We want an electric multirotor crop sprayer with a 95 L tank, for spraying contractors who fly their own machines and pay for every repair. They must be able to fix ordinary damage in their own workshop with hand tools. Between sprayings they want to hang other gear under it, 150 kg at most. Bare, without packs, it should weigh 74 kg, and at full load it should hover on 37 kW. Spray flow must be at least 20 L/min, and the pilot has to know how much liquid is left.

It runs on the two 18-cell packs our customers already own: 66.6 V, 30 Ah and about 15 kg each. A pack slides down on two end ribs, 60 mm wide and 375 mm over their backs, onto a blade connector rated at 660 A. Ready to fly it may be 5.2 m across the blade tips, because of the pads they land on. For the trailer, with the packs out, it has to go inside 1.6 x 1.6 m and 2.7 m high. One person does that without tools, and nothing may come loose in the hand. A dead motor or a dead pack must not mean a lost aircraft. It takes a level set-down at 1.5 g with full load. It gets hosed down every day, and the spray mix eats unprotected metal.

We'll build 100 a year. It's a premium machine, so reliability comes before price. We're a machining and sheet-metal shop. We can't cut carbon sheet, and at this volume there's no money for complicated moulds.

# The design

At the target masses the aircraft takes off at 74 + 150 + 30 = 254 kg. Thrust, folding and current all follow from that.

**Eight rotors inside 5.2 m**

A dead motor rules out four rotors, so I take eight. Four arms with coaxial pairs would be simplest to fold, but the lower rotor then works in the upper one's wash. With the same rotors, eight separate discs cover about 1.8 times the area, and the coaxial layout would need roughly a third more induced power. Larger rotors would win that back, but the torque for the same thrust grows with their diameter.

Eight discs of 1,472 mm don't fit in one plane. With the tips just touching, the motors would stand at a radius of 736 / sin 22.5° = 1,923 mm, which makes 5.32 m across the tips. Folded up, such an arm would reach 990 + 1,923 - 218 + 95 = 2,790 mm. So I let the discs overlap. The motors stand at 1,585 mm, 1,213 mm apart, and each rotor is 1,472 mm across. Every second motor hangs inverted, which puts neighbouring rotor planes 257 mm apart.

Hover takes 254 x 9.81 / 8 = 311 N a rotor. That needs about 20 N m at 1,880 rpm, or 31.5 kW at the eight shafts, and 37 kW from the packs at 85% efficiency. The bought outrunner gives 22 N m continuously and 36 N m at peak, for 560 N of thrust. It drives the propeller directly, so there is no gearbox to service.

**An arm that its own thrust tries to fold**

The arm reaches 1,462 mm from its hinge to the pod's nose. Folded down it would hit the ground, since the hinge is only 990 mm up. Folded sideways it would pass the trailer's limit of 0.8 m from the middle. It has to fold up, so thrust works to open the joint.

At peak the moment about the hinge is 560 N x 1.367 m = 765 N m. The lock holds the tube 200 mm out from the hinge, so it carries 3.8 kN. A screwed collar on a fixed spigot would be strong, but the tube couldn't swing out of it. I split the spigot into two jaws on upright pins. They shut round the tube like doors, and a sleeve that stays on the arm screws over both. The thread is M68 x 3, and eight turns lock it. The second jaw's thread is cut half a pitch further on, so the closed pair makes one helix. A rivet and an O-ring keep the sleeve on its arm and in its place.

The tube is bought carbon, 50 x 45 mm. Its section modulus is 4,220 mm3, and 560 N x 1.167 m at the lock gives 155 MPa. The hinge pin lies 30 mm above the tube's axis, so leads and hose run straight beneath it. A sprung plunger slides under the root of a raised arm, 55 mm from the hinge. A 50 N push at the pod puts 50 x 1,367 / 55 = 1,240 N on it. A cord leads to a knob outside the hub, which keeps fingers away from the root.

The root sits in a milled cradle between two hub plates, 79 mm apart. I would like carbon plates for their mass, but we can't cut them, so they are 3 mm 7075. Each plate takes an arm's moment through two 5 mm dowels, about 742 N m / 82 mm / 2 = 4.5 kN each. That is 300 MPa of bearing pressure in the plate, which is why it is 7075. Plates and cradles are drilled and reamed together once the hub is screwed up, so all the dowels share the load.

**Weighing a tank that mustn't swing**

A float misreads when the liquid sloshes or the aircraft tilts. I hang the tank on eight load cells, each with 150 x 9.81 / 8 = 184 N. They must see only weight, so each hanger goes on through the tank as a slender M5 rod. Side loads go through a plate on the tank's roof. Its two pins slide up and down in posts fixed in the hub.

The tank is rotomoulded HDPE with a 3 mm wall. Its straight part holds about 54 L and its taper about 52 L, and the hangers' flutes take about 6 L back. Pumps, meter and radars screw into inserts in blind pockets, so no screw breaks the wall. Moulding shrinkage scatters, so what is screwed on has 6 mm holes for M4 screws, under heavy washers. The filler lids are bought: 200 a year don't pay for an unscrewing mould.

Two 12 L/min pumps feed four atomisers of 6 L/min. These swing down under the upright motors and stow along the arms.

**Two packs, and either must be enough**

Each pack has its own 70 mm2 leads to two copper rings in the hub, and every arm plugs into both rings. On the ground a pack stays on only while it hears the other, so an empty tray's blades are dead. Once armed, each pack holds itself on. Every motor controller has its own throttle line, and no shared data bus can stop them all.

Legs are two bent 6061 hoops of 30 x 2.5 mm tube on skids, held by four lever clamps. Above each clamp the hub's side is a girder, which spreads the landing load to the cradles beside it. The packs' trays are sheet metal, and their guides have flared mouths.

**What a hundred a year asks of the shapes**

Cradles, roots, jaws and motor mounts start as extrusions, so the mill removes less. The pods are glass-filled nylon, 400 a year of each half. They part on the tube's axis, with 2.5 mm walls and 1.5 degrees of draft, and only the shells need a slide, for the air window. The nozzles' stalks are moulded too, with a core drawn out along their hollow. The canopy is vacuum-formed. All the aluminium is anodised or painted against the spray.

Assembly starts on the lower plate with bus rings, load cells and girders. The arms follow, built and wired aside, then side covers and upper plate, and then the reaming. Legs, trays, avionics and tank come next, and the canopy last. Blades, motors and pods come off with hand tools from outside. So do legs and trays, but the packs' leads must first be unbolted in the hub, under the canopy and the avionics deck.

**Against the brief**

- Bare mass, 74 kg: missed. My tally of the pieces is about 84.7 kg, and cables and hoses add about 7 kg, to be confirmed on the scales. The aluminium hub plates are part of the excess. In all that is about 18 kg too much, and I know no cheap way to lose it. Does the buyer accept about 92 kg?
- 150 kg on 37 kW: missed. For other gear the tank and its pumps come off, which about makes up for the cables. Take-off becomes 265 kg and hover about 37 x (265/254)^1.5 = 39 kW. The motors would run at 20.9 of 22 N m, but those 5% rest on an estimated torque, so the margin isn't shown: torque, power and heat have to be measured in hover, with the discs overlapping. Within 254 kg it carries 139 kg, the gear's frame included. Will the buyer limit other gear to that, or accept 39 kW? A full tank of water gives only about 217 kg. Other gear has to take the tank's place on the eight hangers, and until there is a frame for that, hanging it is missed too. Still to be worked out are the frame's beams and their joints to the hangers, two pins for the tank's posts, and its mass.
- 95 L: met. 20 L/min: the pumps and atomisers are rated at 24; the flow through the hoses is to be tested.
- Liquid left: measured by weight; accuracy to be tested.
- Packs: met, with guides 64 mm wide inside and 380 mm between the nuts in their backs.
- Span 5.2 m: met, 4.64 m.
- Trailer: met, 1.40 x 1.36 m and 2.45 m high.
- No tools, nothing loose: met on the arms, by the lock and catch. On the nozzles only threadlocker keeps a knob from being turned off its stud by hand; the stud needs a stop at its end, which isn't in the model yet. One person: to be tested for reach and effort, since a raised arm's motor stands 2.36 m up.
- Dead motor: the other seven can balance lift, tilt and yaw at 5.66 x 560 = 3,170 N against 2,600 N of weight. The hardest-worked motors then run at about 30 N m, above their 22 N m rating, so it has to land at once. Control is to be tested, and so is how long the motors bear that heat.
- Dead pack: not shown. At 66.6 V about 596 A goes through a 660 A socket, but the same power takes the full 660 A once the pack sags to 60 V, or 3.3 V a cell. One pack's sag under this load has to be measured, and the charge at which to land set from it. The packs' maker has to confirm that they hold themselves on as described. Heating is to be tested.
- Level landing at 1.5 g: the legs hold, at 975 N a leg x 230 mm / 1,372 mm3 = 163 MPa, against a yield of 240 MPa for 6061-T6. The brace's welds soften the tube, but they lie only 8 mm from the load's line. The hub's floor between hangers and legs is to be tested. The legs have no dampers, and a full-load landing on one skid would double that and bend the hoops.
- Washing and spray mix: to be tested. The mix would eat bare aluminium, so the skids' tees, the hangers, the tank's stay and its posts are anodised too, and so is all that would otherwise be bare, from the avionics deck to the mast's foot. The posts are turned 0.09 mm thinner than their holes in the hub. Coats of 20 µm on post and plate take 0.04 mm of that, and a play of 0.05 mm would be all but gone. The dowels' holes are reamed after the coat, and the dowels' adhesive has to seal them. The open motors' stators are still bare steel, and their maker has to coat them.
- Own repairs: mostly met. An arm's hinge pin lies inside the hub, so changing an arm means opening it, and a new cradle has to be drilled and reamed in place. Spare cradles therefore come with a drill guide and a reamer that is turned by hand. Its lead has to be short, because the cradle's upper holes are blind. The guide is a collared steel bush that fits the plate's own dowel hole and leads a 3 mm drill; the hole is then opened to 4.8 mm and reamed through the plate. The job has to be tried with hand tools.
- Cost: not costed.

Flight time is the other weak spot. 60 Ah at 596 A is six minutes to empty with the full 150 kg.

The model that follows doesn't have the frame for other gear yet. I won't release it for series until the frame, the stops on the nozzles' studs and the stators' coats are in, the buyer has answered on mass and power, the packs' maker has confirmed that they hold themselves on, and the tests above are passed; only the trial of changing a cradle can wait for the first spares.

design.py (build123d, millimetres) builds the pieces and their assembly, and ends with product, the parts list, where each made piece names the folder of its shop programs. Its other words: bodies: what moves as one, the first standing still; joins: how the copies of a body hold; joints: a tree, each at 0 in the pose drawn; stops: copies that meet at the end of a range; followers: pushed along until they touch; cables: drawn only; order: each copy with the way it comes from, and how far; show: about six seconds of the product at work; yearly: how many are made in a year; spec: the ratings, loads, sizes and flows of such a product; drives: what moves each axis; tools: tool points with their payload; balances: it walks, flies, swims or balances. Part 1 of 5:

FILE: design.py
"""S-H300: eight-arm spraying multirotor with a 95 L tank."""
import functools
import math

from build123d import *


# Layout. An arm's frame has x along the arm; odd arms hang their motor, even ones carry it upright over a nozzle.
ARMS, ARM_Z, MOTOR_R = 8, 960, 1585
ARM_STEP = 360 / ARMS
HINGE_R, PIN_Z, FOLD = 218, 30, 90  # the hinge pin lies above the tube's bore
TUBE_D, TUBE_WALL, TUBE_START, TUBE_PAST = 50, 2.5, 17, 40  # roll-wrapped carbon tube 50 x 45; from the hinge, and past the motor
STOP_RIVET_R, RIVET_HEAD, RIVET_HOLE = 690, 8.4, 4.1

PLATE_T, FLOOR_Z, ROOF_Z = 3, 922, 1001  # the plates' inner faces
LOWER_APOTHEM, UPPER_APOTHEM, BAY_R = 328, 333, 105
LUG_NOTCH_X, LUG_NOTCH_W, HUB_SCREW_HOLE = 302, 48, 5.3
ROOF_WINDOW, SHORT_WINDOW = [(195, -18), (262, -44), (262, 44), (195, 18)], [(222, -28), (262, -44), (262, 44), (222, 28)]  # the short ones leave room for the stay posts
SPACER_R, SPACER_D, SPACER_THREAD_L = 170, 10, 9
COVER_APOTHEM, COVER_T, COVER_W = 318, 1.5, 164
COVER_FOOT, COVER_FOOT_Y, COVER_SCREW, COVER_BEND_R, COVER_GAP = (20, 18), 55, 11, 1.5, 0.5  # two feet, screwed from below; the cover comes out between the shut jaws
GIRDER_HALF, GIRDER_WEB, GIRDER_FLANGE, GIRDER_FOOT, GIRDER_HEAD = 86, 2, 5, 20, 8.5  # over each hoop clamp the cover is a girder, which hands a landing's load to the cradles on both sides
GIRDER_FOOT_SCREW, GIRDER_HEAD_SCREW, EAR_BLEND_R = (72, -8), (55, -3.5), 6  # along the girder, and out from the covers' plane
GROMMETS = [(185, 185), (-185, 185), (0, 288), (0, -288)]  # two for the packs, then rear and front payload leads
GROMMET_HOLE, HOSE_GROMMET_HOLE, GROMMET_LIP, HOSE_GROMMET_R = 40, 20, 2.5, 165
SPLITTERS, SPLITTER_H, SPLITTER_OUTLET = [(0, 112), (-40, 140)], 30, 15  # under the lower plate, so that the hoses have no joint in the hub
CAMERA_Z, CAMERA_W, CAMERA_H, CAMERA_DEEP, CAMERA_SCREW = 957, 50, 38, 20, 17

# Cradle, from the hinge
CRADLE_IN, CRADLE_OUT, CRADLE_BACK, CRADLE_END = 31.1, 41, -22, 123  # 0.1 clear of each bush's flange
CRADLE_FLOOR, CRADLE_WEB, CRADLE_TAPPED = (32, 76), 2, 11
CRADLE_SCREWS = [(x, y) for x in (-15, 109) for y in (-36, 36)]
CRADLE_POCKETS = {side: [(-9, -33), (103, -33), (103, 36), (end, 36), (end, boss), (32, boss), (32, 36), (13, 36), (13, 17), (-9, 17)] for side, end, boss in ((1, 69, -5), (-1, 52, 22))}
DOWEL, DOWEL_DEEP, DOWEL_SLIP, DOWEL_PILOT = (5, 10), 8, 5.03, 4.8
UPPER_DOWELS, LOWER_DOWELS = [(42, -36), (42, 36)], [(42, -20), (42, 20)]
HINGE_PIN_D, HINGE_PIN_L, BUSH_D, BUSH_L, BUSH_FLANGE = 10, 80, 12, 17, 18  # ISO 7379 shoulder screw, flanged bushes
HINGE_WASHER_T, PIN_SEAT_D, PIN_SEAT_Y = 1.6, 17, CRADLE_OUT - HINGE_PIN_L  # the nut seats on the pin's shoulder, and the arm swings freely
# Fold catch: an index plunger springs out under the heel of a raised root. 50 N at the pod give 1,240 N on its pin, 100 MPa. A cord leads to a knob outside the hub, 150 mm from the arm's slot
CATCH_AT, CATCH_THREAD, CATCH_PITCH, CATCH_PIN_D, CATCH_STROKE, CATCH_Y = (55, 8.75), 16, 1.5, 10, 8, 31.5
CATCH_AF, CATCH_HEX, CATCH_BARREL_D, CATCH_L, CATCH_EYE = 19, 6, 14, 32, 8
CORD_D, CORD_AT, EYELET_HOLE, EYELET_RIM, CORD_KNOB_D = 2, (40, ARM_Z + CATCH_AT[1] - FLOOR_Z), 4.5, (7.5, 0.8), 16  # in a cover, behind an open jaw
CORNER_R = 6.5  # inside corners of milled pockets

# Lock: two jaws swing shut round the tube, and the sleeve screws over both
JAW_X, JAW_Y, JAW_BOSS_R, JAW_EAR, JAW_SLOT, JAW_SWING = 133, 43, 8, 21.95, 22, 90
JAW_START, JAW_FLANGE, JAW_NECK, JAW_LAND, JAW_END, JAW_SPLIT = 1, 15, 26, 53, 81, 0.3
JAW_FLANGE_D, JAW_NECK_D, JAW_RELIEF_D, JAW_BORE, JAW_HEEL, JAW_PIN_BORE, JAW_CORNER_R = 69, 64, 57, 50.1, 14, 6, 4.1
JAW_PIN_D, JAW_PIN_L, JAW_PIN_PILOT, JAW_PIN_LEAD = 6, 70, 5.85, 0.7  # ISO 7379 shoulder screw, M5, in reamed holes
JAW_FIN, JAW_FIN_Y = 22.5, 27  # the extruded fin, where it isn't faced to the ear
LOCK_THREAD, LOCK_PITCH = 68, 3
MATING_SHIFT = LOCK_PITCH / 2  # the mating jaw lies half a turn on, so its thread is cut half a pitch on: shut, the two make one helix
JAW_MARK_AT, JAW_MARK_D, JAW_MARK_DEEP = (4, 53), 3, 1  # tells the mating jaw from the other
SLEEVE_X, SLEEVE_L, SLEEVE_GRIP, SLEEVE_AF, SLEEVE_D, SLEEVE_COLLAR = JAW_X + JAW_FLANGE, 97, 79, 77, 82, 68  # the collar is knurled
SLEEVE_THREAD_L, SLEEVE_RELIEF, SLEEVE_ROOM_D, SLEEVE_LIP, SLEEVE_BORE, SLEEVE_BEVEL = 61, 6, 61, 7, 50.3, 4
SLEEVE_MOUTH, SLEEVE_LAND = 42, 4  # the mouth is plain, so that eight turns lock it; land and lip guide the sleeve over 30 mm
SLEEVE_HOLLOW_D, SLEEVE_HOLLOW_Z = 72, (5, 39)  # lightens the mouth
LOCK_RING, LOCK_GROOVE_D, LOCK_GROOVE_Z = (50, 2.5), 54.2, (92, 95.15)  # an O-ring in the lip drags on the tube and keeps the sleeve from running back

# Root, from the hinge
ROOT_D, ROOT_BACK, ROOT_END, ROOT_BORE, ROOT_SOCKET, KNUCKLE_R, KNUCKLE_FLAT = 60, -14.5, 125, 44, 50.1, 10, 4  # the heel ends early, so that the fold catch drops before the arm meets its upper stop
ROOT_MOUTH = 2  # bevel that the leads run over
HEEL_RAMP, HEEL_RAMP_Z, LUG_BLEND_R = ((KNUCKLE_R, 22), (-4, ROOT_D / 2)), -21.5, 7.5  # the square heel stands on the fold catch, and its ramp pushes the pin back on the way up
GLUE_GAP_D, GLUE_GAP_X = 50.5, (33, 117)  # room for the epoxy, between two lands that centre the tube
ROOT_DOWEL, ROOT_DOWEL_SLIP, ROOT_DOWEL_X, ROOT_DOWEL_Y = (4, 8), 4.03, 26, 29.8  # a pin, bedded in the epoxy, clocks the tube, and with it the motor's axis
ROOT_LUG_X, ROOT_LUG_W, ROOT_LUG_Z, ROOT_SCREW_Z, ROOT_SCREW_X, ROOT_SEAT_Y, ROOT_SEAT_D = 89, 40, -46, -38, (98, 116), 12, 9.5
ROOT_SLIT, ROOT_SLIT_R, ROOT_SLIT_TOP, ROOT_SLIT_X, GLUE_HOLES, GLUE_HOLE_D = 2, 40, -21, 85, (100, 114), 4

# Motor mount, from the motor's axis, z toward the motor
MOUNT_BACK, MOUNT_R, MOUNT_BORE, MOUNT_TOP, MOUNT_FLANGE_T, MOUNT_HALF = -78, 28.5, 50.1, 34, 5, 54
MOUNT_NECK, MOUNT_LUG_Y, MOUNT_LUG_Z, MOUNT_SLIT = 14, 40, (-6, 8), 2
MOUNT_WING, MOUNT_WING_Z, MOUNT_WING_CUT, MOUNT_WING_ROOT = 40, (-14.5, -10), (-62, 24), 27.5
MOUNT_LEAD = 1  # the bore is bored to H7 before it is slit, and leads the tube in
MOTOR_SCREWS = [(x, y) for x in (-20, 20) for y in (-46, 46)]
CLAMP_SCREWS, TWIST_SCREW_X, TWIST_BOSS = [(-45, 34), (5, 34)], -20, 30
BELLY_SCREWS = [(x, y) for x in (-70, 30) for y in (-35, 35)]
SHELL_SCREWS, ESC_SCREWS = [(-68, -47), (-68, 47)], [(-69, -22), (-69, 22)]

# Pods: two moulded halves that meet on the tube's axis; z runs toward the motor
POD_WALL, POD_DRAFT, POD_HOLE_D, POD_TUBE_R, NOTCH_FLARE = 2.5, 1.5, 114, 25.6, 5
UPPER_EDGE_R, LOWER_EDGE_R, POD_CORNER_R = 2, 3, 1.3  # outside an upright and a hanging pod, and inside both
POD_DECK, BELLY_SEAT = 55, MOUNT_WING_Z[0] - POD_WALL
POD_BOSS_D, POD_PILOT_D, BOSS_BLEND_R = 7.5, 2.9, 0.7
HOOD_BEVEL, HOOD_WINDOW, HOOD_WINDOW_R, WINDOW_FLARE = 6, (34, 24), 3, 3  # the controller's air leaves by the window in the hood's back
VENT_WAYS, VENT_L, VENT_W, HOOD_VENT_X, CAP_VENT_X = (-30, -15, 0, 15, 30), 28, 10, -125, -100  # the rotor's wash enters the tail from above, over the controller's fins

# Upright pod: an octagon with a bevelled deck, a tail with a hood, and a stepped belly
UPPER_HEAD, UPPER_TAIL = [(86, 43), (44, 83), (-39, 90), (-123, 36)], (-151, 54)  # the head's corners, of which the last lies in the tail; the tail's end and half width
UPPER_BEVEL_Z, UPPER_BEVEL = 44, 40
UPPER_HOOD, UPPER_WINDOW_Z = (-100, 48, 81), 61  # the hood's front, half width and top
SIDE_HOLE_D, SIDE_HOLE_AT = 7, (-35, 29)
BELLY_Z, BELLY_BEVEL_Z, BELLY_BEVEL, TAIL_BEVEL_Z, TAIL_BEVEL = -31.5, -11, 66, -5, 69
STEP_X, STEP_SLOPES, SPINE_HALF, SPINE_SLOPE = (-97, 36), (82, 64), 28.5, 87  # the belly is stepped back on both sides between tail and nose; a closed spine over the tube carries the ears

# Hanging pod: a round nose and cheeks, which flat facets scallop; its cap is a pitched roof with a ridge
LOWER_NOSE, LOWER_CHEEK = [(95, 0), (89, 31)], [(59, 61), (22, 85)]  # the middle and the end of each arc
LOWER_SIDE, LOWER_TAIL, LOWER_DECK = [(-44, 85), (-106, 35)], (-138, 60), 52
LOWER_BLENDS = (35, 30, 14)  # at the plan's corners, from nose to tail
LOWER_FACETS = [((0, 84, 32), 56, 90), ((0, -84, 32), 56, -90), ((94, 0, 31), 52, 0)]  # a point, the slope and the way that each facet falls
LOWER_HOOD, LOWER_WINDOW_Z = (-80, 73), 52  # the hood's front and top
HOOD_DRAINS, HOOD_DRAIN_D = [(-109, y) for y in (-44, 44)], 6  # the hood hangs under the roof's vents, and lets their water out
CAP_EAVE, CAP_PITCH, RIDGE_FOOT, RIDGE_SLOPE, CAP_TOP = (85, -10), 21, (35, -29), 54, -41
CAP_FACETS = [((95, 0, -2), 62, 0), ((-138, 0, -3), 68, 180)]
CAP_WELL_D, WELL_BLEND_R = 9, 1.2

# Nozzle: the stalk's frame has its origin on the pivot, and points down along -z
PIVOT_Z, NOZZLE_SWING, EAR_IN, EAR_T, EAR_R, EAR_X, EAR_DRAFT = -71, 90, 19, 4, 28, (-98, 76), 0.6
KEEL_BACK, KEEL_HALF, KEEL_DRAFT = -62, 10.5, 3  # between the ears: the stowed stalk lies against it, and the lowered one's web meets its front
HOSE_HOLE, DRAIN_HOLE = (58, 22), (-20, 4)  # x and diameter
STALK_WALL, STALK_NECK_D, STALK_D, STALK_CONE, STALK_BODY_D, STALK_L = 2.5, 35, 38, (160, 190), 70, 232
STALK_BLEND_R, STALK_CORNER_R, FORK_BLEND_R = 8, 1, 1.5
CHEEK_R, CHEEK_OUT, CHEEK_T, CHEEK_TIP, SLOT_FLOOR = 29, 17, 4, -66, -36  # the head is a fork of two round cheeks
PIVOT_BORE, STALK_HUB_D, STALK_WEB_T, STALK_LEAD_D = 8.2, 14, 3, 12  # a hub and a web join the cheeks, and the lead goes in at the slot's floor
STALK_SOCKET, STALK_SOCKET_L, CORE_DRAFT = 64, 12, 1.1
STALK_SCREW_WAYS, STALK_SCREW_Z, STALK_SINK = (45, 180, 315), -226.5, 0.2  # unevenly spaced, so that the atomiser's inlet can only face the feed pipe
FLUTE_Z, FLUTE_CORNER, FLUTE_DRAFT = (-176, -217), 21.5, 2  # four square notches, one in each quarter
KNOB_D, KNOB_H, KNOB_DISH_D, KNOB_DISH, FRICTION_D, FRICTION_T = 42, 11, 26, 3, 30, 3
KNOB_NOTCHES, KNOB_NOTCH_D, KNOB_NOTCH_R = 20, 3, 21.3
WING_DISC_T, WING_H, WING_T, WING_SCREW_L = 4, 28, 5, 55
ATOMISER_RING, SHROUD_END, SHROUD_D, DISC_D, DISC_END = (-259, -278), -308, 87, 66, -319
FEED_D, FEED_WALL, FEED_X, FEED_Z, FEED_BEND_R = 10, 1, (32, 45), (-140, -162, -190, -284), 25
HOSE_D, REDUCER_D, REDUCER_Z = 8, 15, (-155, -120)

# Motor, controller and propeller
BELL_D, BELL_Z, STATOR_D, STATOR_IN, STACK_Z, TEETH, POLES = 156, (58, 107), 138, 108, (68, 93), 36, 42
MOTOR_FOOT_D, MOTOR_SHAFT_D, BEARING_D, BEARING_W, BEARING_Z = 112, 20, 42, 12, (48, 82)  # two 6004-2RS
MOTOR_WALL, MAGNET_RING = 2, (144, 149)
BELL_DRAINS, BELL_DRAIN_D = [(0, y) for y in (-60, 60)], 6  # a hanging bell empties through these, and on an upright one the blade hub roofs them
ESC_X, ESC_HALF, ESC_Z, ESC_TAB_T, ESC_CHEEK = (-131, -84), 29, (26, 48), 4, 26  # it straddles the tube
ESC_FIN, ESC_FIN_TOP = [(-10, 49.5), (42, 49.5), (48, 41)], (66, 41)  # z and y of a fin's edge; the rear ones rise into the hood; 0.07 m2 in all
ESC_FINS, ESC_TALL_FINS, ESC_FIN_PITCH = 11, 7, 4
ESC_POWER, ESC_SIGNAL, ESC_PHASES = [(33, 19), (44, 19)], (45, 8), [(-33, 19), (-44, 19), (-44, 8)]  # y and z of its leads and sockets
PHASE_LEADS = [(-41.5, -28), (-36, -34), (-36, -28)]  # down from the motor's open foot, through the gap in the mount's flange
BLADE_Y, CLAMP_R, HUB_NECK, HUB_Z, BRIDGE_Z, BRIDGE_STEP = 48, 22, 40, (111, 119), (138, 144), 1.5
PROP_SCREW, PILLAR_W, PILOT_D, BLADE_BUSH_D, BLADE_WASHER_T = 13, 12, 12, 14, 1.5
BLADE_RING = (BLADE_BUSH_D, 2)  # an O-ring inside each washer holds a folded blade
BLADE_HOLE_D, BLADE_HOLE_X = 6, 29
BLADE_SWING = {"a": 203, "b": 208}  # until a blade meets the hub; in flight it stands at 90
BLADE_Z = (HUB_Z[1] + BRIDGE_Z[0]) / 2
BLADE_ROWS = [(12, 17, -17, 0, 0, 14), (45, 22, -29, 2, -4, 13), (85, 29, -47, 7, -14, 11), (125, 32, -56, 9, -19, 9.5), (180, 33, -55, 9, -18, 8.5), (250, 33, -52, 9, -15, 8),
              (335, 30, -47, 7, -11, 7), (425, 26, -41, 5, -8, 6), (515, 22, -35, 3, -6, 4.5), (580, 18, -33, 1, -6, 4), (635, 10, -33, -1, -7, 3), (688, -6, -34, -5, -8, 2)]  # span; y and z of the leading and trailing edges; thickness

# Canopy, from the top of the upper plate
CANOPY_WALL, CANOPY_APOTHEM, RIM_Z, SKIRT_Z, CANOPY_DRAFT, CREST_Z, DOME_EDGE_R = 2, 332, 11, -8, 5, 100, 8
DOME_FACETS = [((0, -314, 11), 38, -90), ((0, 264, 11), 22, 90), ((236, -95, 11), 42, 5), ((-236, -95, 11), 42, 175),
               ((216, -216, 11), 58, -45), ((-216, -216, 11), 58, -135), ((188, 188, 11), 26, 45), ((-188, 188, 11), 26, 135),
               ((0, -215, 87), 6, 55), ((0, -215, 87), 6, 125)]
SCALLOP_R, SCALLOP_MOUTH, SCALLOP_DRAFT, MAST_Y, SCALLOP_EDGE_R, MAST_SCALLOP_R = 42, 60, 3, -282, 4, 34
DIMPLE_R, DIMPLE_D, DIMPLE_WAYS = 294, 14, (0, 45, 90, 135, 180)
SEAL_W, SEAL_T, CANOPY_LIFT = 6, 3, 2  # the skirt squeezes the foam by a third, onto washers under the dimples; it keeps run-off out, and the hub drains below
FOOT_D, FOOT_TOP, FOOT_THREAD, MAST_D, MAST_SOCKET, COLLAR_D, COLLAR_Z, PUCK_D, PUCK_H = 20, 36, 12, 8, 12, 24, (104, 114), 102, 21
MAST_BORE, MAST_HOLE, COLLAR_SOCKET, STUD_RELIEF, FOOT_STUD, MAST_NUT_SHANK = 6, 15.5, 8, (10.6, 1.3), 13, 17
FOOT_NECK, FOOT_SEAL_T, FOOT_SEAL_SQUEEZE, MAST_SCREW_Z = 14, 1.5, 0.3, 32  # a set screw holds the mast with the compass turned ahead
FOOT_AF, ANTENNA_PLUG_D = 17, 5.5  # the lead's plug passes the mast's bore, so mast and canopy come off over it

# Power and avionics
BUS_Z, BUS_T, PLUS_R, MINUS_R, BUS_POSTS = 940, 3, (50, 72), (78, 100), (0, 90, 180, 270)
BUS_STUDS, PLUG_H, PLUG_PIN_D = {PLUS_R: (40, 140), MINUS_R: (56, 124)}, 20, 8
BUS_STUD = (8, 20)  # clinched into the bars, so that a lug's nut is worked from above alone, through the upper plate's bay
LUG_RISE, LUG_T, LUG_W, LUG_BARREL, LUG_END = 15, 4, 17, 16.5, 40
DAMPERS, DAMPER_D, DAMPER_H = [(x, y) for x in (-105, 105) for y in (-125, 78)], 15, 15
DECK_X, DECK_Y, DECK_T, DECK_SLOT = 125, (-145, 92), 3, (-32, 190, 26)
MODULES = {"Flight controller": (-42, -92, 96, 70, 28), "Power module": (55, -92, 90, 64, 26), "Radio": (84, 28, 50, 44, 16)}  # x, y, width, length, height
MODULE_EAR, MODULE_SEAT = 6, 10  # the deck is open under each case but for a rim
BOARD_AT, BOARD_L, BOARD_W, BOARD_T, BOARD_RISE = (-36, 30), 156, 56, 1.6, 4.5
BOARD_HOLES, BOARD_HOLE_D = [(x, y) for x in (-73, 73) for y in (-23, 23)], 3.2
POT_WALL, POT_GAP, POT_H, POT_FILL, POT_EAR = 1.5, 1, 12, 10, 3  # the board lies in a tray and is potted, 4 mm over its top; only its sealed sockets stand out
POT_SCREWS = [(x, side * (BOARD_W / 2 + 7)) for x in (-55, 55) for side in (-1, 1)]
MOTOR_PORTS, SENSOR_PORTS, PACK_PORTS = [(17 * k - 60, -20) for k in range(ARMS)], [(15 * k - 66, 2) for k in range(4)], [(-6, 2), (7, 2)]
THROTTLE_PORTS, CAN_PORT, SUPPLY_PORT = [(22, 2), (39, 2)], (54, 2), (68, 2)
JWPF_ROOM = {2: (8.1, 7), 3: (8.4, 9), 4: (8.4, 11), 6: (12.8, 9.8), 8: (12.5, 11.8)}  # JST JWPF sealed sockets, IPX7, by their poles
BOARD_SOCKETS = {2: PACK_PORTS, 3: MOTOR_PORTS, 4: [*SENSOR_PORTS, CAN_PORT], 6: [SUPPLY_PORT], 8: THROTTLE_PORTS}
THROTTLE_RESISTORS, SPRAY_RESISTORS = [(x - 3, y + 8) for x, y in MOTOR_PORTS], [(x + 3, y + 8) for x, y in MOTOR_PORTS[1::2]]
SENSOR_FUSES, TERMINATORS = [(x, y + 12) for x, y in SENSOR_PORTS], [(x, y) for x in (-10, 4) for y in (13, 18)]
SURGE_DIODE, SUPPLY_CAPACITORS, LAMP_RESISTOR, LAMP = (60, 18), [(48, 16), (48, 21)], (22, 22), (16, 22)
PART_ROOMS, PIN_ROOM = {(3, 1.5, 1.3): [*THROTTLE_RESISTORS, *SPRAY_RESISTORS, LAMP_RESISTOR, LAMP], (4.2, 1.9, 1.3): TERMINATORS, (5.5, 3.5, 1.5): SENSOR_FUSES,
                        (4.2, 2.8, 2.6): SUPPLY_CAPACITORS, (7, 4.1, 2.6): [SURGE_DIODE]}, 1.2  # what the parts and their solder take of the resin, over and under the board
WEIGHER, WEIGHER_SCREW, WEIGHER_GLAND = (90, 112, 24), 32, 14

# Landing gear
GEAR_D, GEAR_WALL, HOOP_Y, HOOP_Z, HOOP_BEND_R, LEG_LEAN, TRACK = 30, 2.5, 243, 900, 120, 6.5, 880
SKID_Z, SKID_L, BRACE_Z, BRACE_D, BRACE_WALL = 26, 1360, 96, 25, 1.5
BRACE_VENT_D = 3  # under the brace's middle: it lets the hot air out while the second end is welded
SKID_WALL = 2  # a skid bends only until its tees stand on the ground, at 50 MPa
TEE_W, TEE_TOP, TEE_BEVEL, TEE_BORE, LEG_START, TEE_SCREW_Z, TEE_SOCKET, TEE_PIN_D = 37, 57, 7, 30.3, 18, 46, 33, 5.2
TEE_NUT_HOLE = 7.2  # for a sleeve nut, from the inner side
SKID_CAP_L, SKID_CAP_D, SKID_CAP_BORE, SKID_CAP_END, SKID_CAP_BEVEL = 60, (40, 52), 29, 6, 1.5
CLAMP_X, CLAMP_W, CLAMP_HALF, CLAMP_SCREW_Y, CLAMP_GAP, STRAP_T, STRAP_EAR, STRAP_HALF = 210, 24, 29, 23, 0.5, 4, 6, 17.5

# Battery tray: x out from the leg, z up along it
TRAY_Z, TRAY_PAD_X, TRAY_PAD_T, TRAY_BACK_T, TRAY_OUT, TRAY_HALF, TRAY_T, TRAY_BEND_R = 600, 21, 8, 2.5, 325, 196, 2, 2
TRAY_BACK_X = TRAY_PAD_X + TRAY_PAD_T
TRAY_IN = TRAY_BACK_X + TRAY_BACK_T
TRAY_TOP, TRAY_BOTTOM = (95, 71), (-112, -29)  # at the back and at the outer wall
TRAY_COLUMNS = [(53, 95), (114, 154), (178, 204), (226, 290)]
TRAY_ROWS = [((11, 28), (58, 48)), ((-81, -12), (-21, 0))]  # lower and upper edge of each row of windows, at its two ends
OUTER_WINDOWS, OUTER_WINDOW, WINDOW_R = (-142, -81, 104, 165), (40, 42, 20), 4
BACK_EDGE = [(200, 98), (204, 106), (287, 106), (287, 66), (258, 44), (258, -72), (283, -96), (283, -131), (196, -131), (190, -110)]
BACK_WINDOWS, BACK_WINDOW_W, BACK_WINDOW_Z, BACK_WINDOW_R = (-123, 0, 123), 94, ((-78, -22), (2, 48)), 9
PAD_SCREW_Y, UPPER_SCREW_Z, LOWER_SCREW_Z, SPARE_SCREW_Z, U_BOLT_Z, U_BOLT_Y = 31, 95, -120, 123, (75, -100), 17.5
PAD_HALF, UPPER_PAD_Z, LOWER_PAD_Z, NUT_WELL_D, NUT_WELL = 44, (62, 132), (-152, -87), 14, 5.2
U_BOLT_END = TRAY_BACK_X + 2  # the tray's back is open over each nut, for the legs and for a socket
RIB_L, RIB_W, RIB_T, RIB_Z, RIB_SLOPE = 250, (56, 42), 3, -6, 5
GUIDE_X, GUIDE_DEEP, GUIDE_Z, GUIDE_SCREWS = (157, 225), 30, (-58, 86), [(x, z) for x in (171, 211) for z in (69, -46)]
FLARE_Z, FLARE_L, FLARE_ANGLE, FLARE_RELIEF = 72, 14, 30, 2  # the flanges' tops lead a pack's rib in, 7 mm to each side
SHELF_X, SHELF_Z, SHELF_SCREWS = (36, 118), (32, 93), [(56, 78), (84, 78)]
GUIDE_LIP, SHELF_LIP, CLINCH_HOLE = (52, 25), (360, 15), 5.4  # length and depth of each lip
PACK_LEAD_D, TIE_Z, TIE_W, TIE_T = 15, 170, 4.8, 1.3
SOCKET, SOCKET_SCREW_Y, CONTACT_X, SHELF_WINDOW = (86, 132, 37), 52, 22, (44, 70, 8)

# Tank
TANK_WALL, TANK_EDGE_R, TANK_BLEND_R, FLUTE_EDGE_R, TANK_HALF = 3, 10, 2.5, 6, 290
TANK_LEVELS = [(413, 62), (489, 248), (645, TANK_HALF), (812, TANK_HALF)]  # height, half width
TANK_TOP = TANK_LEVELS[-1][0]
SUMP_Z, OUTLET_X, OUTLET_D = 378, 30, 22
SIDE_RIB, KEEL, SUMP = (580, 70, 508, 700), (290, 76, 413, 480), (106, 106, SUMP_Z, 450)  # size in x and y, bottom, top
HANGERS = [(sx * x, sy * y) for x, y in ((80, 205), (195, 137)) for sx in (-1, 1) for sy in (-1, 1)]
HANGER_D, HANGER_HOLE, HANGER_SEAT_Z, HANGER_TAPPED, CELL_H, TANK_FLUTE_W = 14, 16, 655, 13, 20, 38
HANGER_MOUTH_R, TOP_WASHER_T, HANGER_WASHER_T, FLUTE_TOP_R = 5, 2.5, 4, 2.5
TANK_ROD, TANK_ROD_IN, HANGER_GAP = (5, 185), 12, 1  # inside the tank a hanger goes on as a slender rod, which bends and spares the load cell; its nut is set to leave the gap under the hanger
# Side stay: a plate on the tank's roof, whose two pins slide up and down in posts that pass through the lower hub plate and are screwed to the upper one. At 0.5 g the full tank moves 1 mm, and a cell sees 1.5 N m
STAY_T, STAY_Y, STAY_END_R, STAY_MIDDLE, STAY_INSERTS = 2.5, 205, 12, (42, 55), [(x, y) for x in (-30, 30) for y in (-45, 45)]
STAY_WINDOWS, STAY_PIN = [[(-22, 62), (22, 62), (6, 150), (-6, 150)], [(-22, -32), (22, -32), (22, 32), (-22, 32)]], (6, 16)
STAY_PIN_HEAD = 8  # it is pressed in flush from below, and the tank's roof backs it
POST_D, POST_PLAY, POST_END_D, POST_GAP, POST_BORE, POST_BORE_L, POST_TAPPED = 22, 0.09, 14, 4, 6.5, 14, 11  # the play is as turned; the coats on post and plate take 0.04 of it
TANK_PARTING, HANGER_DRAFT = 685, 2  # a hanger's way is narrowest at the parting, and there 5 mm clear of the rod all round
HANGER_AF, HANGER_FLAT_L = 12, 10  # spanner flats on hanger and load cell
NECK_Y, NECK_Z, NECK_TILT, NECK_R, NECK_L = 398, 844, 15, 75, 50
SPOUT_W, SPOUT_Y, SPOUT_Z = 116, (225, 385), (547, 735)
THROAT_Y, THROAT_Z, THROAT_R, LEDGE_R = (190, 366), 670, 30, 8
FILLER_HOLE, FILLER_BORE, FILLER_THREAD, FILLER_PITCH, FILLER_H, FILLER_FLANGE = 92, 86, 110, 6, 28, (116, 2.5)  # the neck takes a sprayer tank's lid with a 110 x 6 thread
LID_D, LID_Z, LID_T, LID_FLUTES, GASKET_T, GASKET_SQUEEZE = 118, 4, 3, 12, 2, 0.3
FILLER_SPIGOT, FILLER_RELIEF, STRAINER_SEAT, VENT_D = 4, 9, 2, 8
GASKET_D, GASKET_RING, GASKET_STRETCH, LID_EDGE_R = 103, (84, 88), 1.8, 2  # the cap is a stock lid, and a gasket that bears the spray mix is stretched over the ring inside it
FILLER_ROOT, FILLER_CREST, LID_SKIRT = 102, 24, 12  # the cap's skirt is plain, so that two turns shut it
LID_FLUTE_D, LID_FLUTE_R, LID_FLUTE_Z = 12, 63.8, 8
INSERT_D, INSERT_FLANGE, INSERT_L = 6, 1, 14  # the canopy's rivet nuts M4
POCKET_D, POCKET_L, POCKET_BEVEL = 8, 11.5, 2  # blind pockets: the wall runs unbroken round each, and a knurled M4 insert is pressed in hot
TANK_INSERT_L = POCKET_L - POCKET_BEVEL
TANK_SCREW_HOLE, WIDE_WASHER = 6, (4.3, 12, 1.6)  # what is screwed to the tank has wide holes under DIN 7349 washers, because its shrinkage scatters
CUP_END_R, CUP_BLEND_R = 6.25, 2  # the melt's free side over a pocket
WALL_INSERTS, RADAR_INSERTS = [(130, 758), (205, 758), (130, 673)], [(x, y) for x in (-38, 38) for y in (-19, 19)]  # the radars' stand five walls in from the sides of their rib
PUMP_X, PUMP_Z, PUMP_FEET = 167, 543, [(x, y) for x in (-27, 27) for y in (-41, 41)]
PUMP_AXIS, PUMP_PORT_X, PUMP_PORT_Y, PUMP_OUTLET, PUMP_INLET = 62, 56, 62, 45, (40, 74)
PUMP_HEAD_X, PUMP_SCREWS = (36, 74), [(y, PUMP_AXIS + z) for y in (-38, 0, 38) for z in (-28, 28)]
RADAR_Z, RADAR_W, RADAR_T, RADAR_TILT, RADAR_RISE, RADAR_BASE, RADAR_SCREW = 585, 68, 18, 15, 17, (92, 50, 3), 18
RADAR_SWELL = (30, 4)
METER_PORTS, PIPE_Y, PIPE_Z, PIPE_D = (148, 176), 306, 843, 12
ELBOW_D, ELBOW_RISE, ELBOW_REACH, ELBOW_GRIP, PORT_THREAD, PORT_PITCH = 21, 20, 30, 16, 16.66, 1.337  # G3/8
TOP_CORNERS, LOW_CORNERS = (-240, 272), (-252, 290)

# Screws: pitch, clearance hole; head diameter, head height and key for each kind. Those without a lock nut take medium threadlocker
PITCH = {3: 0.5, 4: 0.7, 5: 0.8, 6: 1, 8: 1.25}
CLEAR = {3: 3.4, 4: 4.5, 5: 5.5, 6: 6.6, 8: 9}
TAP_DRILL = {3: 2.5, 4: 3.3, 5: 4.2, 6: 5, 8: 6.8}
CAP_HEAD = {4: (7, 4, 3), 5: (8.5, 5, 4), 6: (10, 6, 5)}
BUTTON_HEAD = {3: (5.7, 1.65, 2), 4: (7.6, 2.2, 2.5), 5: (9.5, 2.75, 3), 8: (14, 4.4, 5)}
NUT = {4: (7, 3.2), 5: (8, 4.7), 8: (13, 6.8)}
NUT_COLLAR = {4: 1.8, 5: 1.5, 8: 2.4}
SUNK_HEAD = 2.24  # ISO 10642, times the thread

CUT = Mode.SUBTRACT
ON_FLOOR = (Align.CENTER, Align.CENTER, Align.MIN)
UP, DOWN = (0, 0, 1), (0, 0, -1)


def sin(degrees):
    return math.sin(math.radians(degrees))


def cos(degrees):
    return math.cos(math.radians(degrees))


def tan(degrees):
    return math.tan(math.radians(degrees))


def polar(radius, angle):
    return radius * cos(angle), radius * sin(angle)


def turned(point, angle):
    return point[0] * cos(angle) - point[1] * sin(angle), point[0] * sin(angle) + point[1] * cos(angle)


def both_sides(half):
    """An outline from its half on +y."""
    return [*half, *((c[0], -c[1], *c[2:]) for c in reversed(half))]


def outline(corners, plane=Plane.XY, radius=0):
    """A polygon; a corner's third number is its own radius."""
    with BuildSketch(plane) as sketch:
        Polygon(*[c[:2] for c in corners], align=None)
        for corner in corners:
            if r := (corner[2] if len(corner) > 2 else radius):
                fillet(sketch.vertices().sort_by_distance((*corner[:2], 0))[0], r)
    return sketch.sketch


def spun(profile, axis=Axis.Z, mode=Mode.ADD):
    """Revolves a profile of (diameter, position along the axis) about x or z."""
    corners = [(d / 2, at) if axis == Axis.Z else (at, d / 2) for d, at in profile]
    revolve(outline(corners, Plane.XZ), axis, mode=mode)


def block(x, y, z, mode=Mode.ADD):
    with Locations((min(x), min(y), min(z))):
        Box(abs(x[1] - x[0]), abs(y[1] - y[0]), abs(z[1] - z[0]), align=Align.MIN, mode=mode)


def rod(d, length, *starts, way=UP, mode=Mode.ADD):
    with Locations(*[Plane(start, z_dir=way) for start in starts]):
        Cylinder(d / 2, length, align=ON_FLOOR, mode=mode)


def holes(d, depth, *mouths, way=DOWN):
    rod(d, depth, *mouths, way=way, mode=CUT)


def tapped(d, depth, *mouths, way=DOWN):
    """Blind threads, drilled three pitches deeper."""
    holes(d, depth, *mouths, way=way)
    holes(TAP_DRILL[d], depth + 3 * PITCH[d], *mouths, way=way)


def facet(point, slope, way, inset=0, below=False):
    """A plane through a point that falls by slope toward a compass direction; its normal points out of the body."""
    normal = Vector(*polar(sin(slope), way), -cos(slope) if below else cos(slope))
    return Plane(Vector(point) - normal * inset, z_dir=normal)


def creases(part):
    """The edges at which two faces meet at an angle."""
    beside = {}
    for face in part.faces():
        for edge in face.edges():
            beside.setdefault(edge, []).append(face.normal_at(edge @ 0.5))
    return ShapeList(edge for edge, normals in beside.items() if normals[0].get_angle(normals[-1]) > 3)


def at_height(points, z):
    return [(*p, z) for p in points]


ARM_WAYS = [ARM_STEP * (k + 0.5) for k in range(ARMS)]
GAP_WAYS = [ARM_STEP * k for k in range(ARMS)]
LOW, HIGH = FLOOR_Z - ARM_Z, ROOF_Z - ARM_Z
DECK_Z = ROOF_Z + PLATE_T
HUB_SCREWS = [turned((HINGE_R + x, y), way) for way in ARM_WAYS for x, y in CRADLE_SCREWS]
ROOF_DOWELS, FLOOR_DOWELS = ([turned((HINGE_R + x, y), way) for way in ARM_WAYS for x, y in dowels] for dowels in (UPPER_DOWELS, LOWER_DOWELS))
COVER_WAYS, GIRDER_WAYS = GAP_WAYS[::2], GAP_WAYS[1::2]
COVER_SCREWS = [turned((COVER_APOTHEM + COVER_T - COVER_SCREW, y), way) for way in COVER_WAYS for y in (-COVER_FOOT_Y, COVER_FOOT_Y)]
FLOOR_GIRDER_SCREWS, ROOF_GIRDER_SCREWS = ([turned((COVER_APOTHEM + out, side * along), way) for way in GIRDER_WAYS for side in (-1, 1)] for along, out in (GIRDER_FOOT_SCREW, GIRDER_HEAD_SCREW))
STAY_POSTS = [(0, -STAY_Y), (0, STAY_Y)]
HOSE_GROMMETS = [polar(HOSE_GROMMET_R, way) for way in ARM_WAYS[1::2]]
SPACERS = [polar(SPACER_R, way) for way in GAP_WAYS]
DIMPLES = [polar(DIMPLE_R, way) for way in DIMPLE_WAYS]
BUS_RINGS = {"Plus bar": PLUS_R, "Minus bar": MINUS_R}
BUS_FEET = [polar(sum(ring) / 2, way) for ring in BUS_RINGS.values() for way in BUS_POSTS]
INNER_HOOP_SCREWS, OUTER_HOOP_SCREWS = ([(x, end * (HOOP_Y + dy)) for x in (-CLAMP_X, CLAMP_X) for end in (-1, 1)] for dy in (-CLAMP_SCREW_Y, CLAMP_SCREW_Y))
PROP_SCREWS = [(x, y) for x in (-PROP_SCREW, PROP_SCREW) for y in (-PROP_SCREW, PROP_SCREW)]
MODULE_SCREWS = {name: [(x, y + side * (length / 2 + MODULE_EAR)) for side in (-1, 1)] for name, (x, y, _, length, _) in MODULES.items()}
DECK_THREADS = [(BOARD_AT[0] + x, BOARD_AT[1] + y) for x, y in POT_SCREWS] + sum(MODULE_SCREWS.values(), [])


# ---------------------------------------------------------------- Hub

def make_lower_plate():
    with BuildPart() as plate:
        with BuildSketch() as plan:
            RegularPolygon(LOWER_APOTHEM, ARMS, major_radius=False, rotation=ARM_STEP / 2)
            with GridLocations(2 * CLAMP_X, 2 * HOOP_Y, 2, 2):  # ears over the hoop clamps
                RectangleRounded(CLAMP_W + 4, 2 * CLAMP_HALF + 8, 10)
            fillet(plan.vertices().filter_by(lambda v: abs((abs(v.X) + abs(v.Y)) * cos(45) - LOWER_APOTHEM) < 0.01 and abs(abs(v.X) - CLAMP_X) < CLAMP_W), EAR_BLEND_R)
            with PolarLocations(LUG_NOTCH_X + 50, ARMS, ARM_STEP / 2):  # room for the roots' clamp lugs
                RectangleRounded(100, LUG_NOTCH_W, 5, mode=CUT)
            for d, places in [(HUB_SCREW_HOLE, HUB_SCREWS), (DOWEL_SLIP, FLOOR_DOWELS), (CLEAR[5], INNER_HOOP_SCREWS + OUTER_HOOP_SCREWS + FLOOR_GIRDER_SCREWS + SPLITTERS),
                              (CLEAR[8], HANGERS), (POST_D, STAY_POSTS), (WEIGHER_GLAND + 2.5, [(0, 0)]),
                              (CLEAR[4], SPACERS + BUS_FEET + COVER_SCREWS + [(-WEIGHER_SCREW, 0), (WEIGHER_SCREW, 0)]), (GROMMET_HOLE, GROMMETS), (HOSE_GROMMET_HOLE, HOSE_GROMMETS)]:
                with Locations(*places):
                    Circle(d / 2, mode=CUT)
        extrude(amount=PLATE_T)
    return plate.part


def make_upper_plate():
    with BuildPart() as plate:
        with BuildSketch():
            RegularPolygon(UPPER_APOTHEM, ARMS, major_radius=False, rotation=ARM_STEP / 2)
            Circle(BAY_R, mode=CUT)
            with PolarLocations(HINGE_R + 100, ARMS, ARM_STEP / 2):  # a raised arm stops against the end of its slot
                SlotOverall(200, 2 * CRADLE_IN, mode=CUT)
            for way in GAP_WAYS:
                add(outline([turned(corner, way) for corner in (SHORT_WINDOW if way % 180 == 90 else ROOF_WINDOW)], radius=10), mode=CUT)
            for d, places in [(HUB_SCREW_HOLE, HUB_SCREWS), (DOWEL_SLIP, ROOF_DOWELS), (CLEAR[4], SPACERS + DAMPERS + ROOF_GIRDER_SCREWS), (CLEAR[5], STAY_POSTS),
                              (INSERT_D, DIMPLES), (MAST_NUT_SHANK, [(0, MAST_Y)])]:
                with Locations(*places):
                    Circle(d / 2, mode=CUT)
        extrude(amount=PLATE_T)
    return plate.part


COVER_CORNER = COVER_T + COVER_BEND_R
COVER_NUTS = [(x, COVER_T, COVER_T - COVER_SCREW) for x in (-COVER_FOOT_Y, COVER_FOOT_Y)]


def cover_panel(camera):
    """A cover's face above the bend of its feet; y runs up from the hub's floor."""
    with BuildSketch() as panel:
        with Locations((0, COVER_CORNER)):
            Rectangle(COVER_W, ROOF_Z - FLOOR_Z - COVER_GAP - COVER_CORNER, align=(Align.CENTER, Align.MIN))
        with Locations(CORD_AT):
            Circle(EYELET_HOLE / 2, mode=CUT)
        if camera:
            with Locations((0, CAMERA_Z - FLOOR_Z)):
                Circle(5, mode=CUT)
                with Locations((-CAMERA_SCREW, 0), (CAMERA_SCREW, 0)):
                    Circle(CLEAR[3] / 2, mode=CUT)
    return panel.sketch

def cover(camera):
    (width, depth), rise = COVER_FOOT, COVER_CORNER + 1
    foot = [(rise, COVER_T), (0, COVER_T, COVER_CORNER), (0, COVER_T - depth), (COVER_T, COVER_T - depth), (COVER_T, 0, COVER_BEND_R), (rise, 0)]
    with BuildPart() as panel:
        extrude(cover_panel(camera), COVER_T)
        for x in (-COVER_FOOT_Y, COVER_FOOT_Y):
            extrude(outline(foot, Plane.YZ.offset(x)), width / 2, both=True)
        holes(CLINCH_HOLE, COVER_T, *COVER_NUTS, way=(0, -1, 0))
    return panel.part


def make_side_cover():
    return cover(False)


def make_front_cover():
    return cover(True)


GIRDER_H, SADDLE_SCREW = ROOF_Z - FLOOR_Z, turned((CLAMP_X, HOOP_Y - CLAMP_SCREW_Y), -ARM_STEP)
GIRDER_FOOT_THREADS, GIRDER_HEAD_THREADS = ([(side * along, y, out) for side in (-1, 1)] for (along, out), y in ((GIRDER_FOOT_SCREW, 0), (GIRDER_HEAD_SCREW, GIRDER_H)))
GIRDER_SADDLE_HOLES = [(side * SADDLE_SCREW[1], 0, SADDLE_SCREW[0] - COVER_APOTHEM) for side in (-1, 1)]  # one for a left-hand bay, one for a right-hand one


def girder_section(stock=0):
    """A channel that opens inward; its back stands where a cover's face would."""
    low, high, inside = -stock, GIRDER_H + stock, COVER_T - GIRDER_WEB
    return outline([(low, COVER_T), (high, COVER_T), (high, -GIRDER_HEAD), (GIRDER_H - GIRDER_FLANGE, -GIRDER_HEAD), (GIRDER_H - GIRDER_FLANGE, inside, 0.8),
                    (GIRDER_FLANGE, inside, 2), (GIRDER_FLANGE, -GIRDER_FOOT), (low, -GIRDER_FOOT)], Plane.YZ)


def make_gear_girder():
    with BuildPart() as girder:
        extrude(girder_section(), GIRDER_HALF + 5, both=True)
        for side in (-1, 1):  # the ends follow the cradles' walls
            split(bisect_by=Plane((side * GIRDER_HALF, 0, 0), z_dir=(side * cos(ARM_STEP / 2), 0, -sin(ARM_STEP / 2))), keep=Keep.BOTTOM)
        holes(5, GIRDER_FLANGE, *GIRDER_FOOT_THREADS, way=(0, 1, 0))
        holes(CLEAR[5], GIRDER_FLANGE, *GIRDER_SADDLE_HOLES, way=(0, 1, 0))
        holes(4, GIRDER_FLANGE, *GIRDER_HEAD_THREADS, way=(0, -1, 0))
        holes(EYELET_HOLE, GIRDER_WEB, (*CORD_AT, COVER_T))
    return girder.part


def make_hub_spacer():
    length = ROOF_Z - FLOOR_Z
    with BuildPart() as spacer:
        rod(SPACER_D, length, (0, 0, 0))
        tapped(4, SPACER_THREAD_L, (0, 0, length))
        tapped(4, SPACER_THREAD_L, (0, 0, 0), way=UP)
    return spacer.part


def make_cradle():
    with BuildPart() as cradle:
        with BuildSketch(Plane.XY.offset(LOW)) as plan:
            with Locations((sum(CRADLE_FLOOR) / 2, 0)):
                Rectangle(CRADLE_FLOOR[1] - CRADLE_FLOOR[0], 2 * CRADLE_OUT)
            with Locations(*[((CRADLE_BACK + CRADLE_END) / 2, side * (CRADLE_IN + CRADLE_OUT) / 2) for side in (-1, 1)]):
                Rectangle(CRADLE_END - CRADLE_BACK, CRADLE_OUT - CRADLE_IN)
            fillet(plan.vertices().filter_by_position(Axis.X, *CRADLE_FLOOR).filter_by_position(Axis.Y, -CRADLE_IN, CRADLE_IN), CORNER_R)
        extrude(amount=HIGH - LOW)
        block((CRADLE_BACK, CRADLE_END), (-CRADLE_IN, CRADLE_IN), (-ROOT_D / 2, HIGH), CUT)  # a lowered root lies on the floor
        for side in (-1, 1):
            with BuildSketch(Plane.XY.offset(LOW)):  # the fork of a jaw
                with Locations((JAW_X, side * JAW_Y)):
                    Circle(JAW_BOSS_R)
                fork = [(CRADLE_END, CRADLE_IN), (JAW_X - 2, CRADLE_IN), (JAW_X + JAW_BOSS_R * cos(30), JAW_Y - JAW_BOSS_R * sin(30)), (JAW_X, JAW_Y + JAW_BOSS_R), (CRADLE_END, JAW_Y + JAW_BOSS_R)]
                add(outline([(x, side * y) for x, y in fork]))
            extrude(amount=HIGH - LOW)
            extrude(outline(CRADLE_POCKETS[side], Plane.XZ.offset(-side * (CRADLE_IN + CRADLE_WEB)), CORNER_R), CRADLE_OUT, dir=(0, side, 0), mode=CUT)
            holes(JAW_PIN_BORE, JAW_PIN_L - JAW_PIN_LEAD, (JAW_X, side * JAW_Y, HIGH))
            holes(JAW_PIN_PILOT, JAW_PIN_L, (JAW_X, side * JAW_Y, HIGH))
            holes(5, -LOW, (JAW_X, side * JAW_Y, 0))
        block((CRADLE_END, JAW_X + 20), (-60, 60), (-JAW_SLOT, JAW_SLOT), CUT)
        holes(HINGE_PIN_D, 2 * CRADLE_OUT, (0, CRADLE_OUT, PIN_Z), way=(0, -1, 0))
        holes(PIN_SEAT_D, CRADLE_OUT, (0, PIN_SEAT_Y, PIN_Z), way=(0, -1, 0))
        holes(CATCH_THREAD, CRADLE_OUT, (CATCH_AT[0], 0, CATCH_AT[1]), way=(0, 1, 0))
        holes(DOWEL_SLIP, DOWEL_DEEP, *at_height(UPPER_DOWELS, HIGH))
        holes(DOWEL_PILOT, DOWEL_DEEP + 0.5, *at_height(UPPER_DOWELS, HIGH))
        holes(DOWEL_SLIP, DOWEL_DEEP, *at_height(LOWER_DOWELS, LOW), way=UP)
        tapped(5, CRADLE_TAPPED, *at_height(CRADLE_SCREWS, HIGH))
        tapped(5, CRADLE_TAPPED, *at_height(CRADLE_SCREWS, LOW), way=UP)
    return cradle.part


JAW_OUTSIDE = [(JAW_FLANGE_D, JAW_START), (JAW_FLANGE_D, JAW_FLANGE), (JAW_NECK_D, JAW_FLANGE), (JAW_NECK_D, JAW_NECK), (LOCK_THREAD, JAW_NECK),
               (LOCK_THREAD, JAW_END - 1.5), (LOCK_THREAD - 3, JAW_END)]


def make_jaw():
    """Half of the threaded spigot, shut, on the +y side of the arm."""
    with BuildPart() as jaw:
        spun([(0, JAW_START), *JAW_OUTSIDE, (0, JAW_END)], Axis.X)
        heel_x = CRADLE_OUT - JAW_Y  # the heel meets the cradle's wall when the jaw is open
        with BuildSketch() as ear:
            with Locations((0, JAW_Y)):
                Circle(JAW_BOSS_R)
            add(outline([(JAW_START, 20), (JAW_FLANGE, 20), (JAW_FLANGE, JAW_Y), (JAW_BOSS_R, JAW_Y + JAW_HEEL), (heel_x, JAW_Y + JAW_HEEL), (heel_x, JAW_Y), (JAW_START, JAW_Y)]))
            fillet(ear.vertices().sort_by_distance((JAW_START, JAW_Y - JAW_BOSS_R, 0))[0], JAW_CORNER_R)
            fillet(ear.vertices().sort_by_distance((heel_x, JAW_Y + JAW_BOSS_R, 0))[0], JAW_CORNER_R)
        extrude(amount=JAW_EAR, both=True)
        block((JAW_START, JAW_FLANGE), (20, JAW_FIN_Y), (-JAW_FIN, JAW_FIN))
        holes(JAW_BORE, JAW_END, (JAW_END, 0, 0), way=(-1, 0, 0))
        holes(JAW_RELIEF_D, JAW_END, (JAW_LAND, 0, 0), way=(-1, 0, 0))
        split(bisect_by=Plane((0, JAW_SPLIT, 0), z_dir=(0, 1, 0)))
        holes(JAW_PIN_BORE, 2 * JAW_EAR, (0, JAW_Y, JAW_EAR))
    return jaw.part


def make_mating_jaw():
    """The other half, which is fitted turned over; a small mark tells it from the first."""
    blank = make_jaw()
    with BuildPart() as jaw:
        add(blank)
        holes(JAW_MARK_D, JAW_MARK_DEEP, (*JAW_MARK_AT, JAW_EAR))
    return jaw.part


def scallop(inset):
    """The plan of the hollow that a raised arm stands in, along +x."""
    with BuildSketch(Plane.XY.offset(SKIRT_Z)) as plan:
        centre, radius, far = HINGE_R + PIN_Z, SCALLOP_R + inset, 380
        flare = math.degrees(math.atan((SCALLOP_MOUTH - SCALLOP_R) / 100))
        x, y = centre - radius * sin(flare), radius * cos(flare)
        with BuildLine():
            ThreePointArc((x, y), (centre - radius, 0), (x, -y))
            Polyline((x, -y), (far, -y - (far - x) * tan(flare)), (far, y + (far - x) * tan(flare)), (x, y))
        make_face()
    return plan.sketch


def scalloped(solid, inset):
    """Hollows a solid of the canopy for the eight raised arms, and rounds its upper edges."""
    with BuildPart() as part:
        add(solid)
        hollow = extrude(scallop(inset), CREST_Z - SKIRT_Z, taper=-SCALLOP_DRAFT, mode=Mode.PRIVATE)
        with PolarLocations(0, ARMS, ARM_STEP / 2):
            add(hollow, mode=CUT)
        fillet(creases(part.part).filter_by(lambda edge: edge.bounding_box().max.Z > CANOPY_WALL + 1), SCALLOP_EDGE_R - inset)
    return part.part


@functools.cache
def canopy_body(inset):
    """The canopy as a solid, before its skirt is trimmed: its outside, or, inset by the wall, the tool that it is formed over."""
    with BuildPart() as dome:
        block((-400, 400), (-400, 400), (1, CREST_Z))
        for point, slope, way in DOME_FACETS:
            split(bisect_by=facet(point, slope, way, inset), keep=Keep.BOTTOM)
        fillet(dome.edges().filter_by_position(Axis.Z, CANOPY_WALL, CREST_Z), DOME_EDGE_R - inset)
        with Locations((0, MAST_Y, 0)):
            Cone(MAST_SCALLOP_R + inset, MAST_SCALLOP_R + inset + CREST_Z * tan(CANOPY_DRAFT), CREST_Z, align=ON_FLOOR, mode=CUT)
    with BuildPart() as rim:
        with BuildSketch(Plane.XY.offset(SKIRT_Z)):
            RegularPolygon(CANOPY_APOTHEM - inset, ARMS, major_radius=False, rotation=ARM_STEP / 2)
        extrude(amount=RIM_Z - inset - SKIRT_Z, taper=CANOPY_DRAFT)
        with Locations(*at_height(DIMPLES, CANOPY_WALL - inset)):  # dimples for the screws
            foot = DIMPLE_D / 2 + inset * tan(30)
            Cone(foot, foot + RIM_Z * tan(30), RIM_Z, align=ON_FLOOR, mode=CUT)
    return scalloped(dome.part, inset) + scalloped(rim.part, inset)


def make_canopy():
    with BuildPart() as canopy:
        add(canopy_body(0))
        add(canopy_body(CANOPY_WALL), mode=CUT)
        split(bisect_by=Plane.XY)
        holes(CLEAR[4], RIM_Z, *at_height(DIMPLES, RIM_Z))
        holes(MAST_HOLE, RIM_Z, (0, MAST_Y, RIM_Z))
    return canopy.part


def canopy_plan(inset):
    with BuildSketch() as plan:
        RegularPolygon(CANOPY_APOTHEM - inset, ARMS, major_radius=False, rotation=ARM_STEP / 2)
        hollow = scallop(inset)
        with PolarLocations(0, ARMS, ARM_STEP / 2):
            add(hollow, mode=CUT)
    return plan.sketch


def make_canopy_seal():
    with BuildPart() as seal:
        extrude(canopy_plan(-1) - canopy_plan(SEAL_W - 1), SEAL_T)
    return seal.part


MAST_STEP = CANOPY_LIFT + RIM_Z + FOOT_SEAL_T - FOOT_SEAL_SQUEEZE
MAST_FOOT = [(FOOT_THREAD - 1.6, -FOOT_STUD), (FOOT_THREAD, 0.8 - FOOT_STUD), (FOOT_THREAD, 0), (FOOT_NECK, 0), (FOOT_NECK, MAST_STEP), (FOOT_D, MAST_STEP),
             (FOOT_D, FOOT_TOP - 10), (FOOT_NECK, FOOT_TOP - 8), (FOOT_NECK, FOOT_TOP)]
MAST_COLLAR = [(FOOT_THREAD - 1.6, COLLAR_Z[1] + 7), (FOOT_THREAD, COLLAR_Z[1] + 6.2), (FOOT_THREAD, COLLAR_Z[1]), (COLLAR_D, COLLAR_Z[1]), (COLLAR_D, COLLAR_Z[0])]


def stud_relief(z):
    root, width = STUD_RELIEF
    spun([(root, z), (FOOT_THREAD, z), (FOOT_THREAD, z + width), (root, z + width)], mode=CUT)


def make_mast_foot():
    with BuildPart() as foot:
        spun([(MAST_BORE, MAST_FOOT[0][1]), *MAST_FOOT, (MAST_BORE, FOOT_TOP)])
        stud_relief(-STUD_RELIEF[1])
        for side in (-1, 1):
            block((-FOOT_D, FOOT_D), (side * FOOT_AF / 2, side * FOOT_D), (MAST_STEP + 2, FOOT_TOP), CUT)
        holes(MAST_D + 0.1, MAST_SOCKET, (0, 0, FOOT_TOP))
        holes(3, FOOT_NECK, (0, 0, MAST_SCREW_Z), way=(0, -1, 0))
    return foot.part


MAST_ENDS = (FOOT_TOP - MAST_SOCKET, COLLAR_Z[0] + COLLAR_SOCKET)


def make_mast():
    with BuildPart() as mast:
        rod(MAST_D, MAST_ENDS[1] - MAST_ENDS[0], (0, 0, MAST_ENDS[0]))
        holes(MAST_BORE, MAST_ENDS[1], (0, 0, MAST_ENDS[1]))
    return mast.part


def make_mast_collar():
    with BuildPart() as collar:
        spun([(MAST_BORE, MAST_COLLAR[0][1]), *MAST_COLLAR, (MAST_BORE, COLLAR_Z[0])])
        stud_relief(COLLAR_Z[1])
        holes(MAST_D + 0.1, COLLAR_SOCKET, (0, 0, COLLAR_Z[0]), way=UP)
    return collar.part


def bus_bar(ring):
    middle = sum(ring) / 2
    with BuildPart() as bar:
        with BuildSketch():
            Circle(ring[1])
            Circle(ring[0], mode=CUT)
            for d, ways in ((CLEAR[4], BUS_POSTS), (BUS_STUD[0], BUS_STUDS[ring]), (PLUG_PIN_D + 0.1, ARM_WAYS)):
                with Locations(*[polar(middle, way) for way in ways]):
                    Circle(d / 2, mode=CUT)
        extrude(amount=BUS_T)
    return bar.part


def make_plus_bar():
    return bus_bar(PLUS_R)


def make_minus_bar():
    return bus_bar(MINUS_R)


def make_avionics_deck():
    with BuildPart() as deck:
        with BuildSketch():
            with Locations((0, sum(DECK_Y) / 2)):
                RectangleRounded(2 * DECK_X, DECK_Y[1] - DECK_Y[0], 20)
            with Locations((0, DECK_SLOT[0])):
                SlotOverall(*DECK_SLOT[1:], mode=CUT)
            with Locations(BOARD_AT):
                RectangleRounded(BOARD_L - 30, BOARD_W - 10, 10, mode=CUT)
            for x, y, width, length, _ in MODULES.values():
                with Locations((x, y)):
                    RectangleRounded(width - 2 * MODULE_SEAT, length - 2 * MODULE_SEAT, 8, mode=CUT)
            for d, places in [(CLEAR[4], DAMPERS), (3, DECK_THREADS)]:
                with Locations(*places):
                    Circle(d / 2, mode=CUT)
        extrude(amount=DECK_T)
    return deck.part


def make_hub_board():
    with BuildPart() as board:
        Box(BOARD_L, BOARD_W, BOARD_T, align=ON_FLOOR)
        holes(BOARD_HOLE_D, BOARD_T, *at_height(BOARD_HOLES, BOARD_T))
    return board.part


def pot_room(top, mode):
    with BuildSketch(Plane.XY.offset(POT_WALL)) as room:
        RectangleRounded(BOARD_L + 2 * POT_GAP, BOARD_W + 2 * POT_GAP, 1.5)
    extrude(room.sketch, top - POT_WALL, mode=mode)


def board_seats(mode):
    """Four pads, with pegs that locate the board until the resin has set."""
    rod(7, BOARD_RISE - POT_WALL, *at_height(BOARD_HOLES, POT_WALL), mode=mode)
    rod(BOARD_HOLE_D - 0.4, BOARD_T + 1, *at_height(BOARD_HOLES, BOARD_RISE), mode=mode)


def make_board_tray():
    with BuildPart() as tray:
        with BuildSketch():
            RectangleRounded(BOARD_L + 2 * (POT_GAP + POT_WALL), BOARD_W + 2 * (POT_GAP + POT_WALL), 1.5 + POT_WALL)
        extrude(amount=POT_H)
        with BuildSketch(), Locations(*{(x, 0) for x, _ in POT_SCREWS}):
            SlotCenterToCenter(2 * POT_SCREWS[1][1], 9, rotation=90)
        extrude(amount=POT_EAR)
        pot_room(POT_H, CUT)
        board_seats(Mode.ADD)
        holes(CLEAR[3], POT_EAR, *at_height(POT_SCREWS, POT_EAR))
    return tray.part
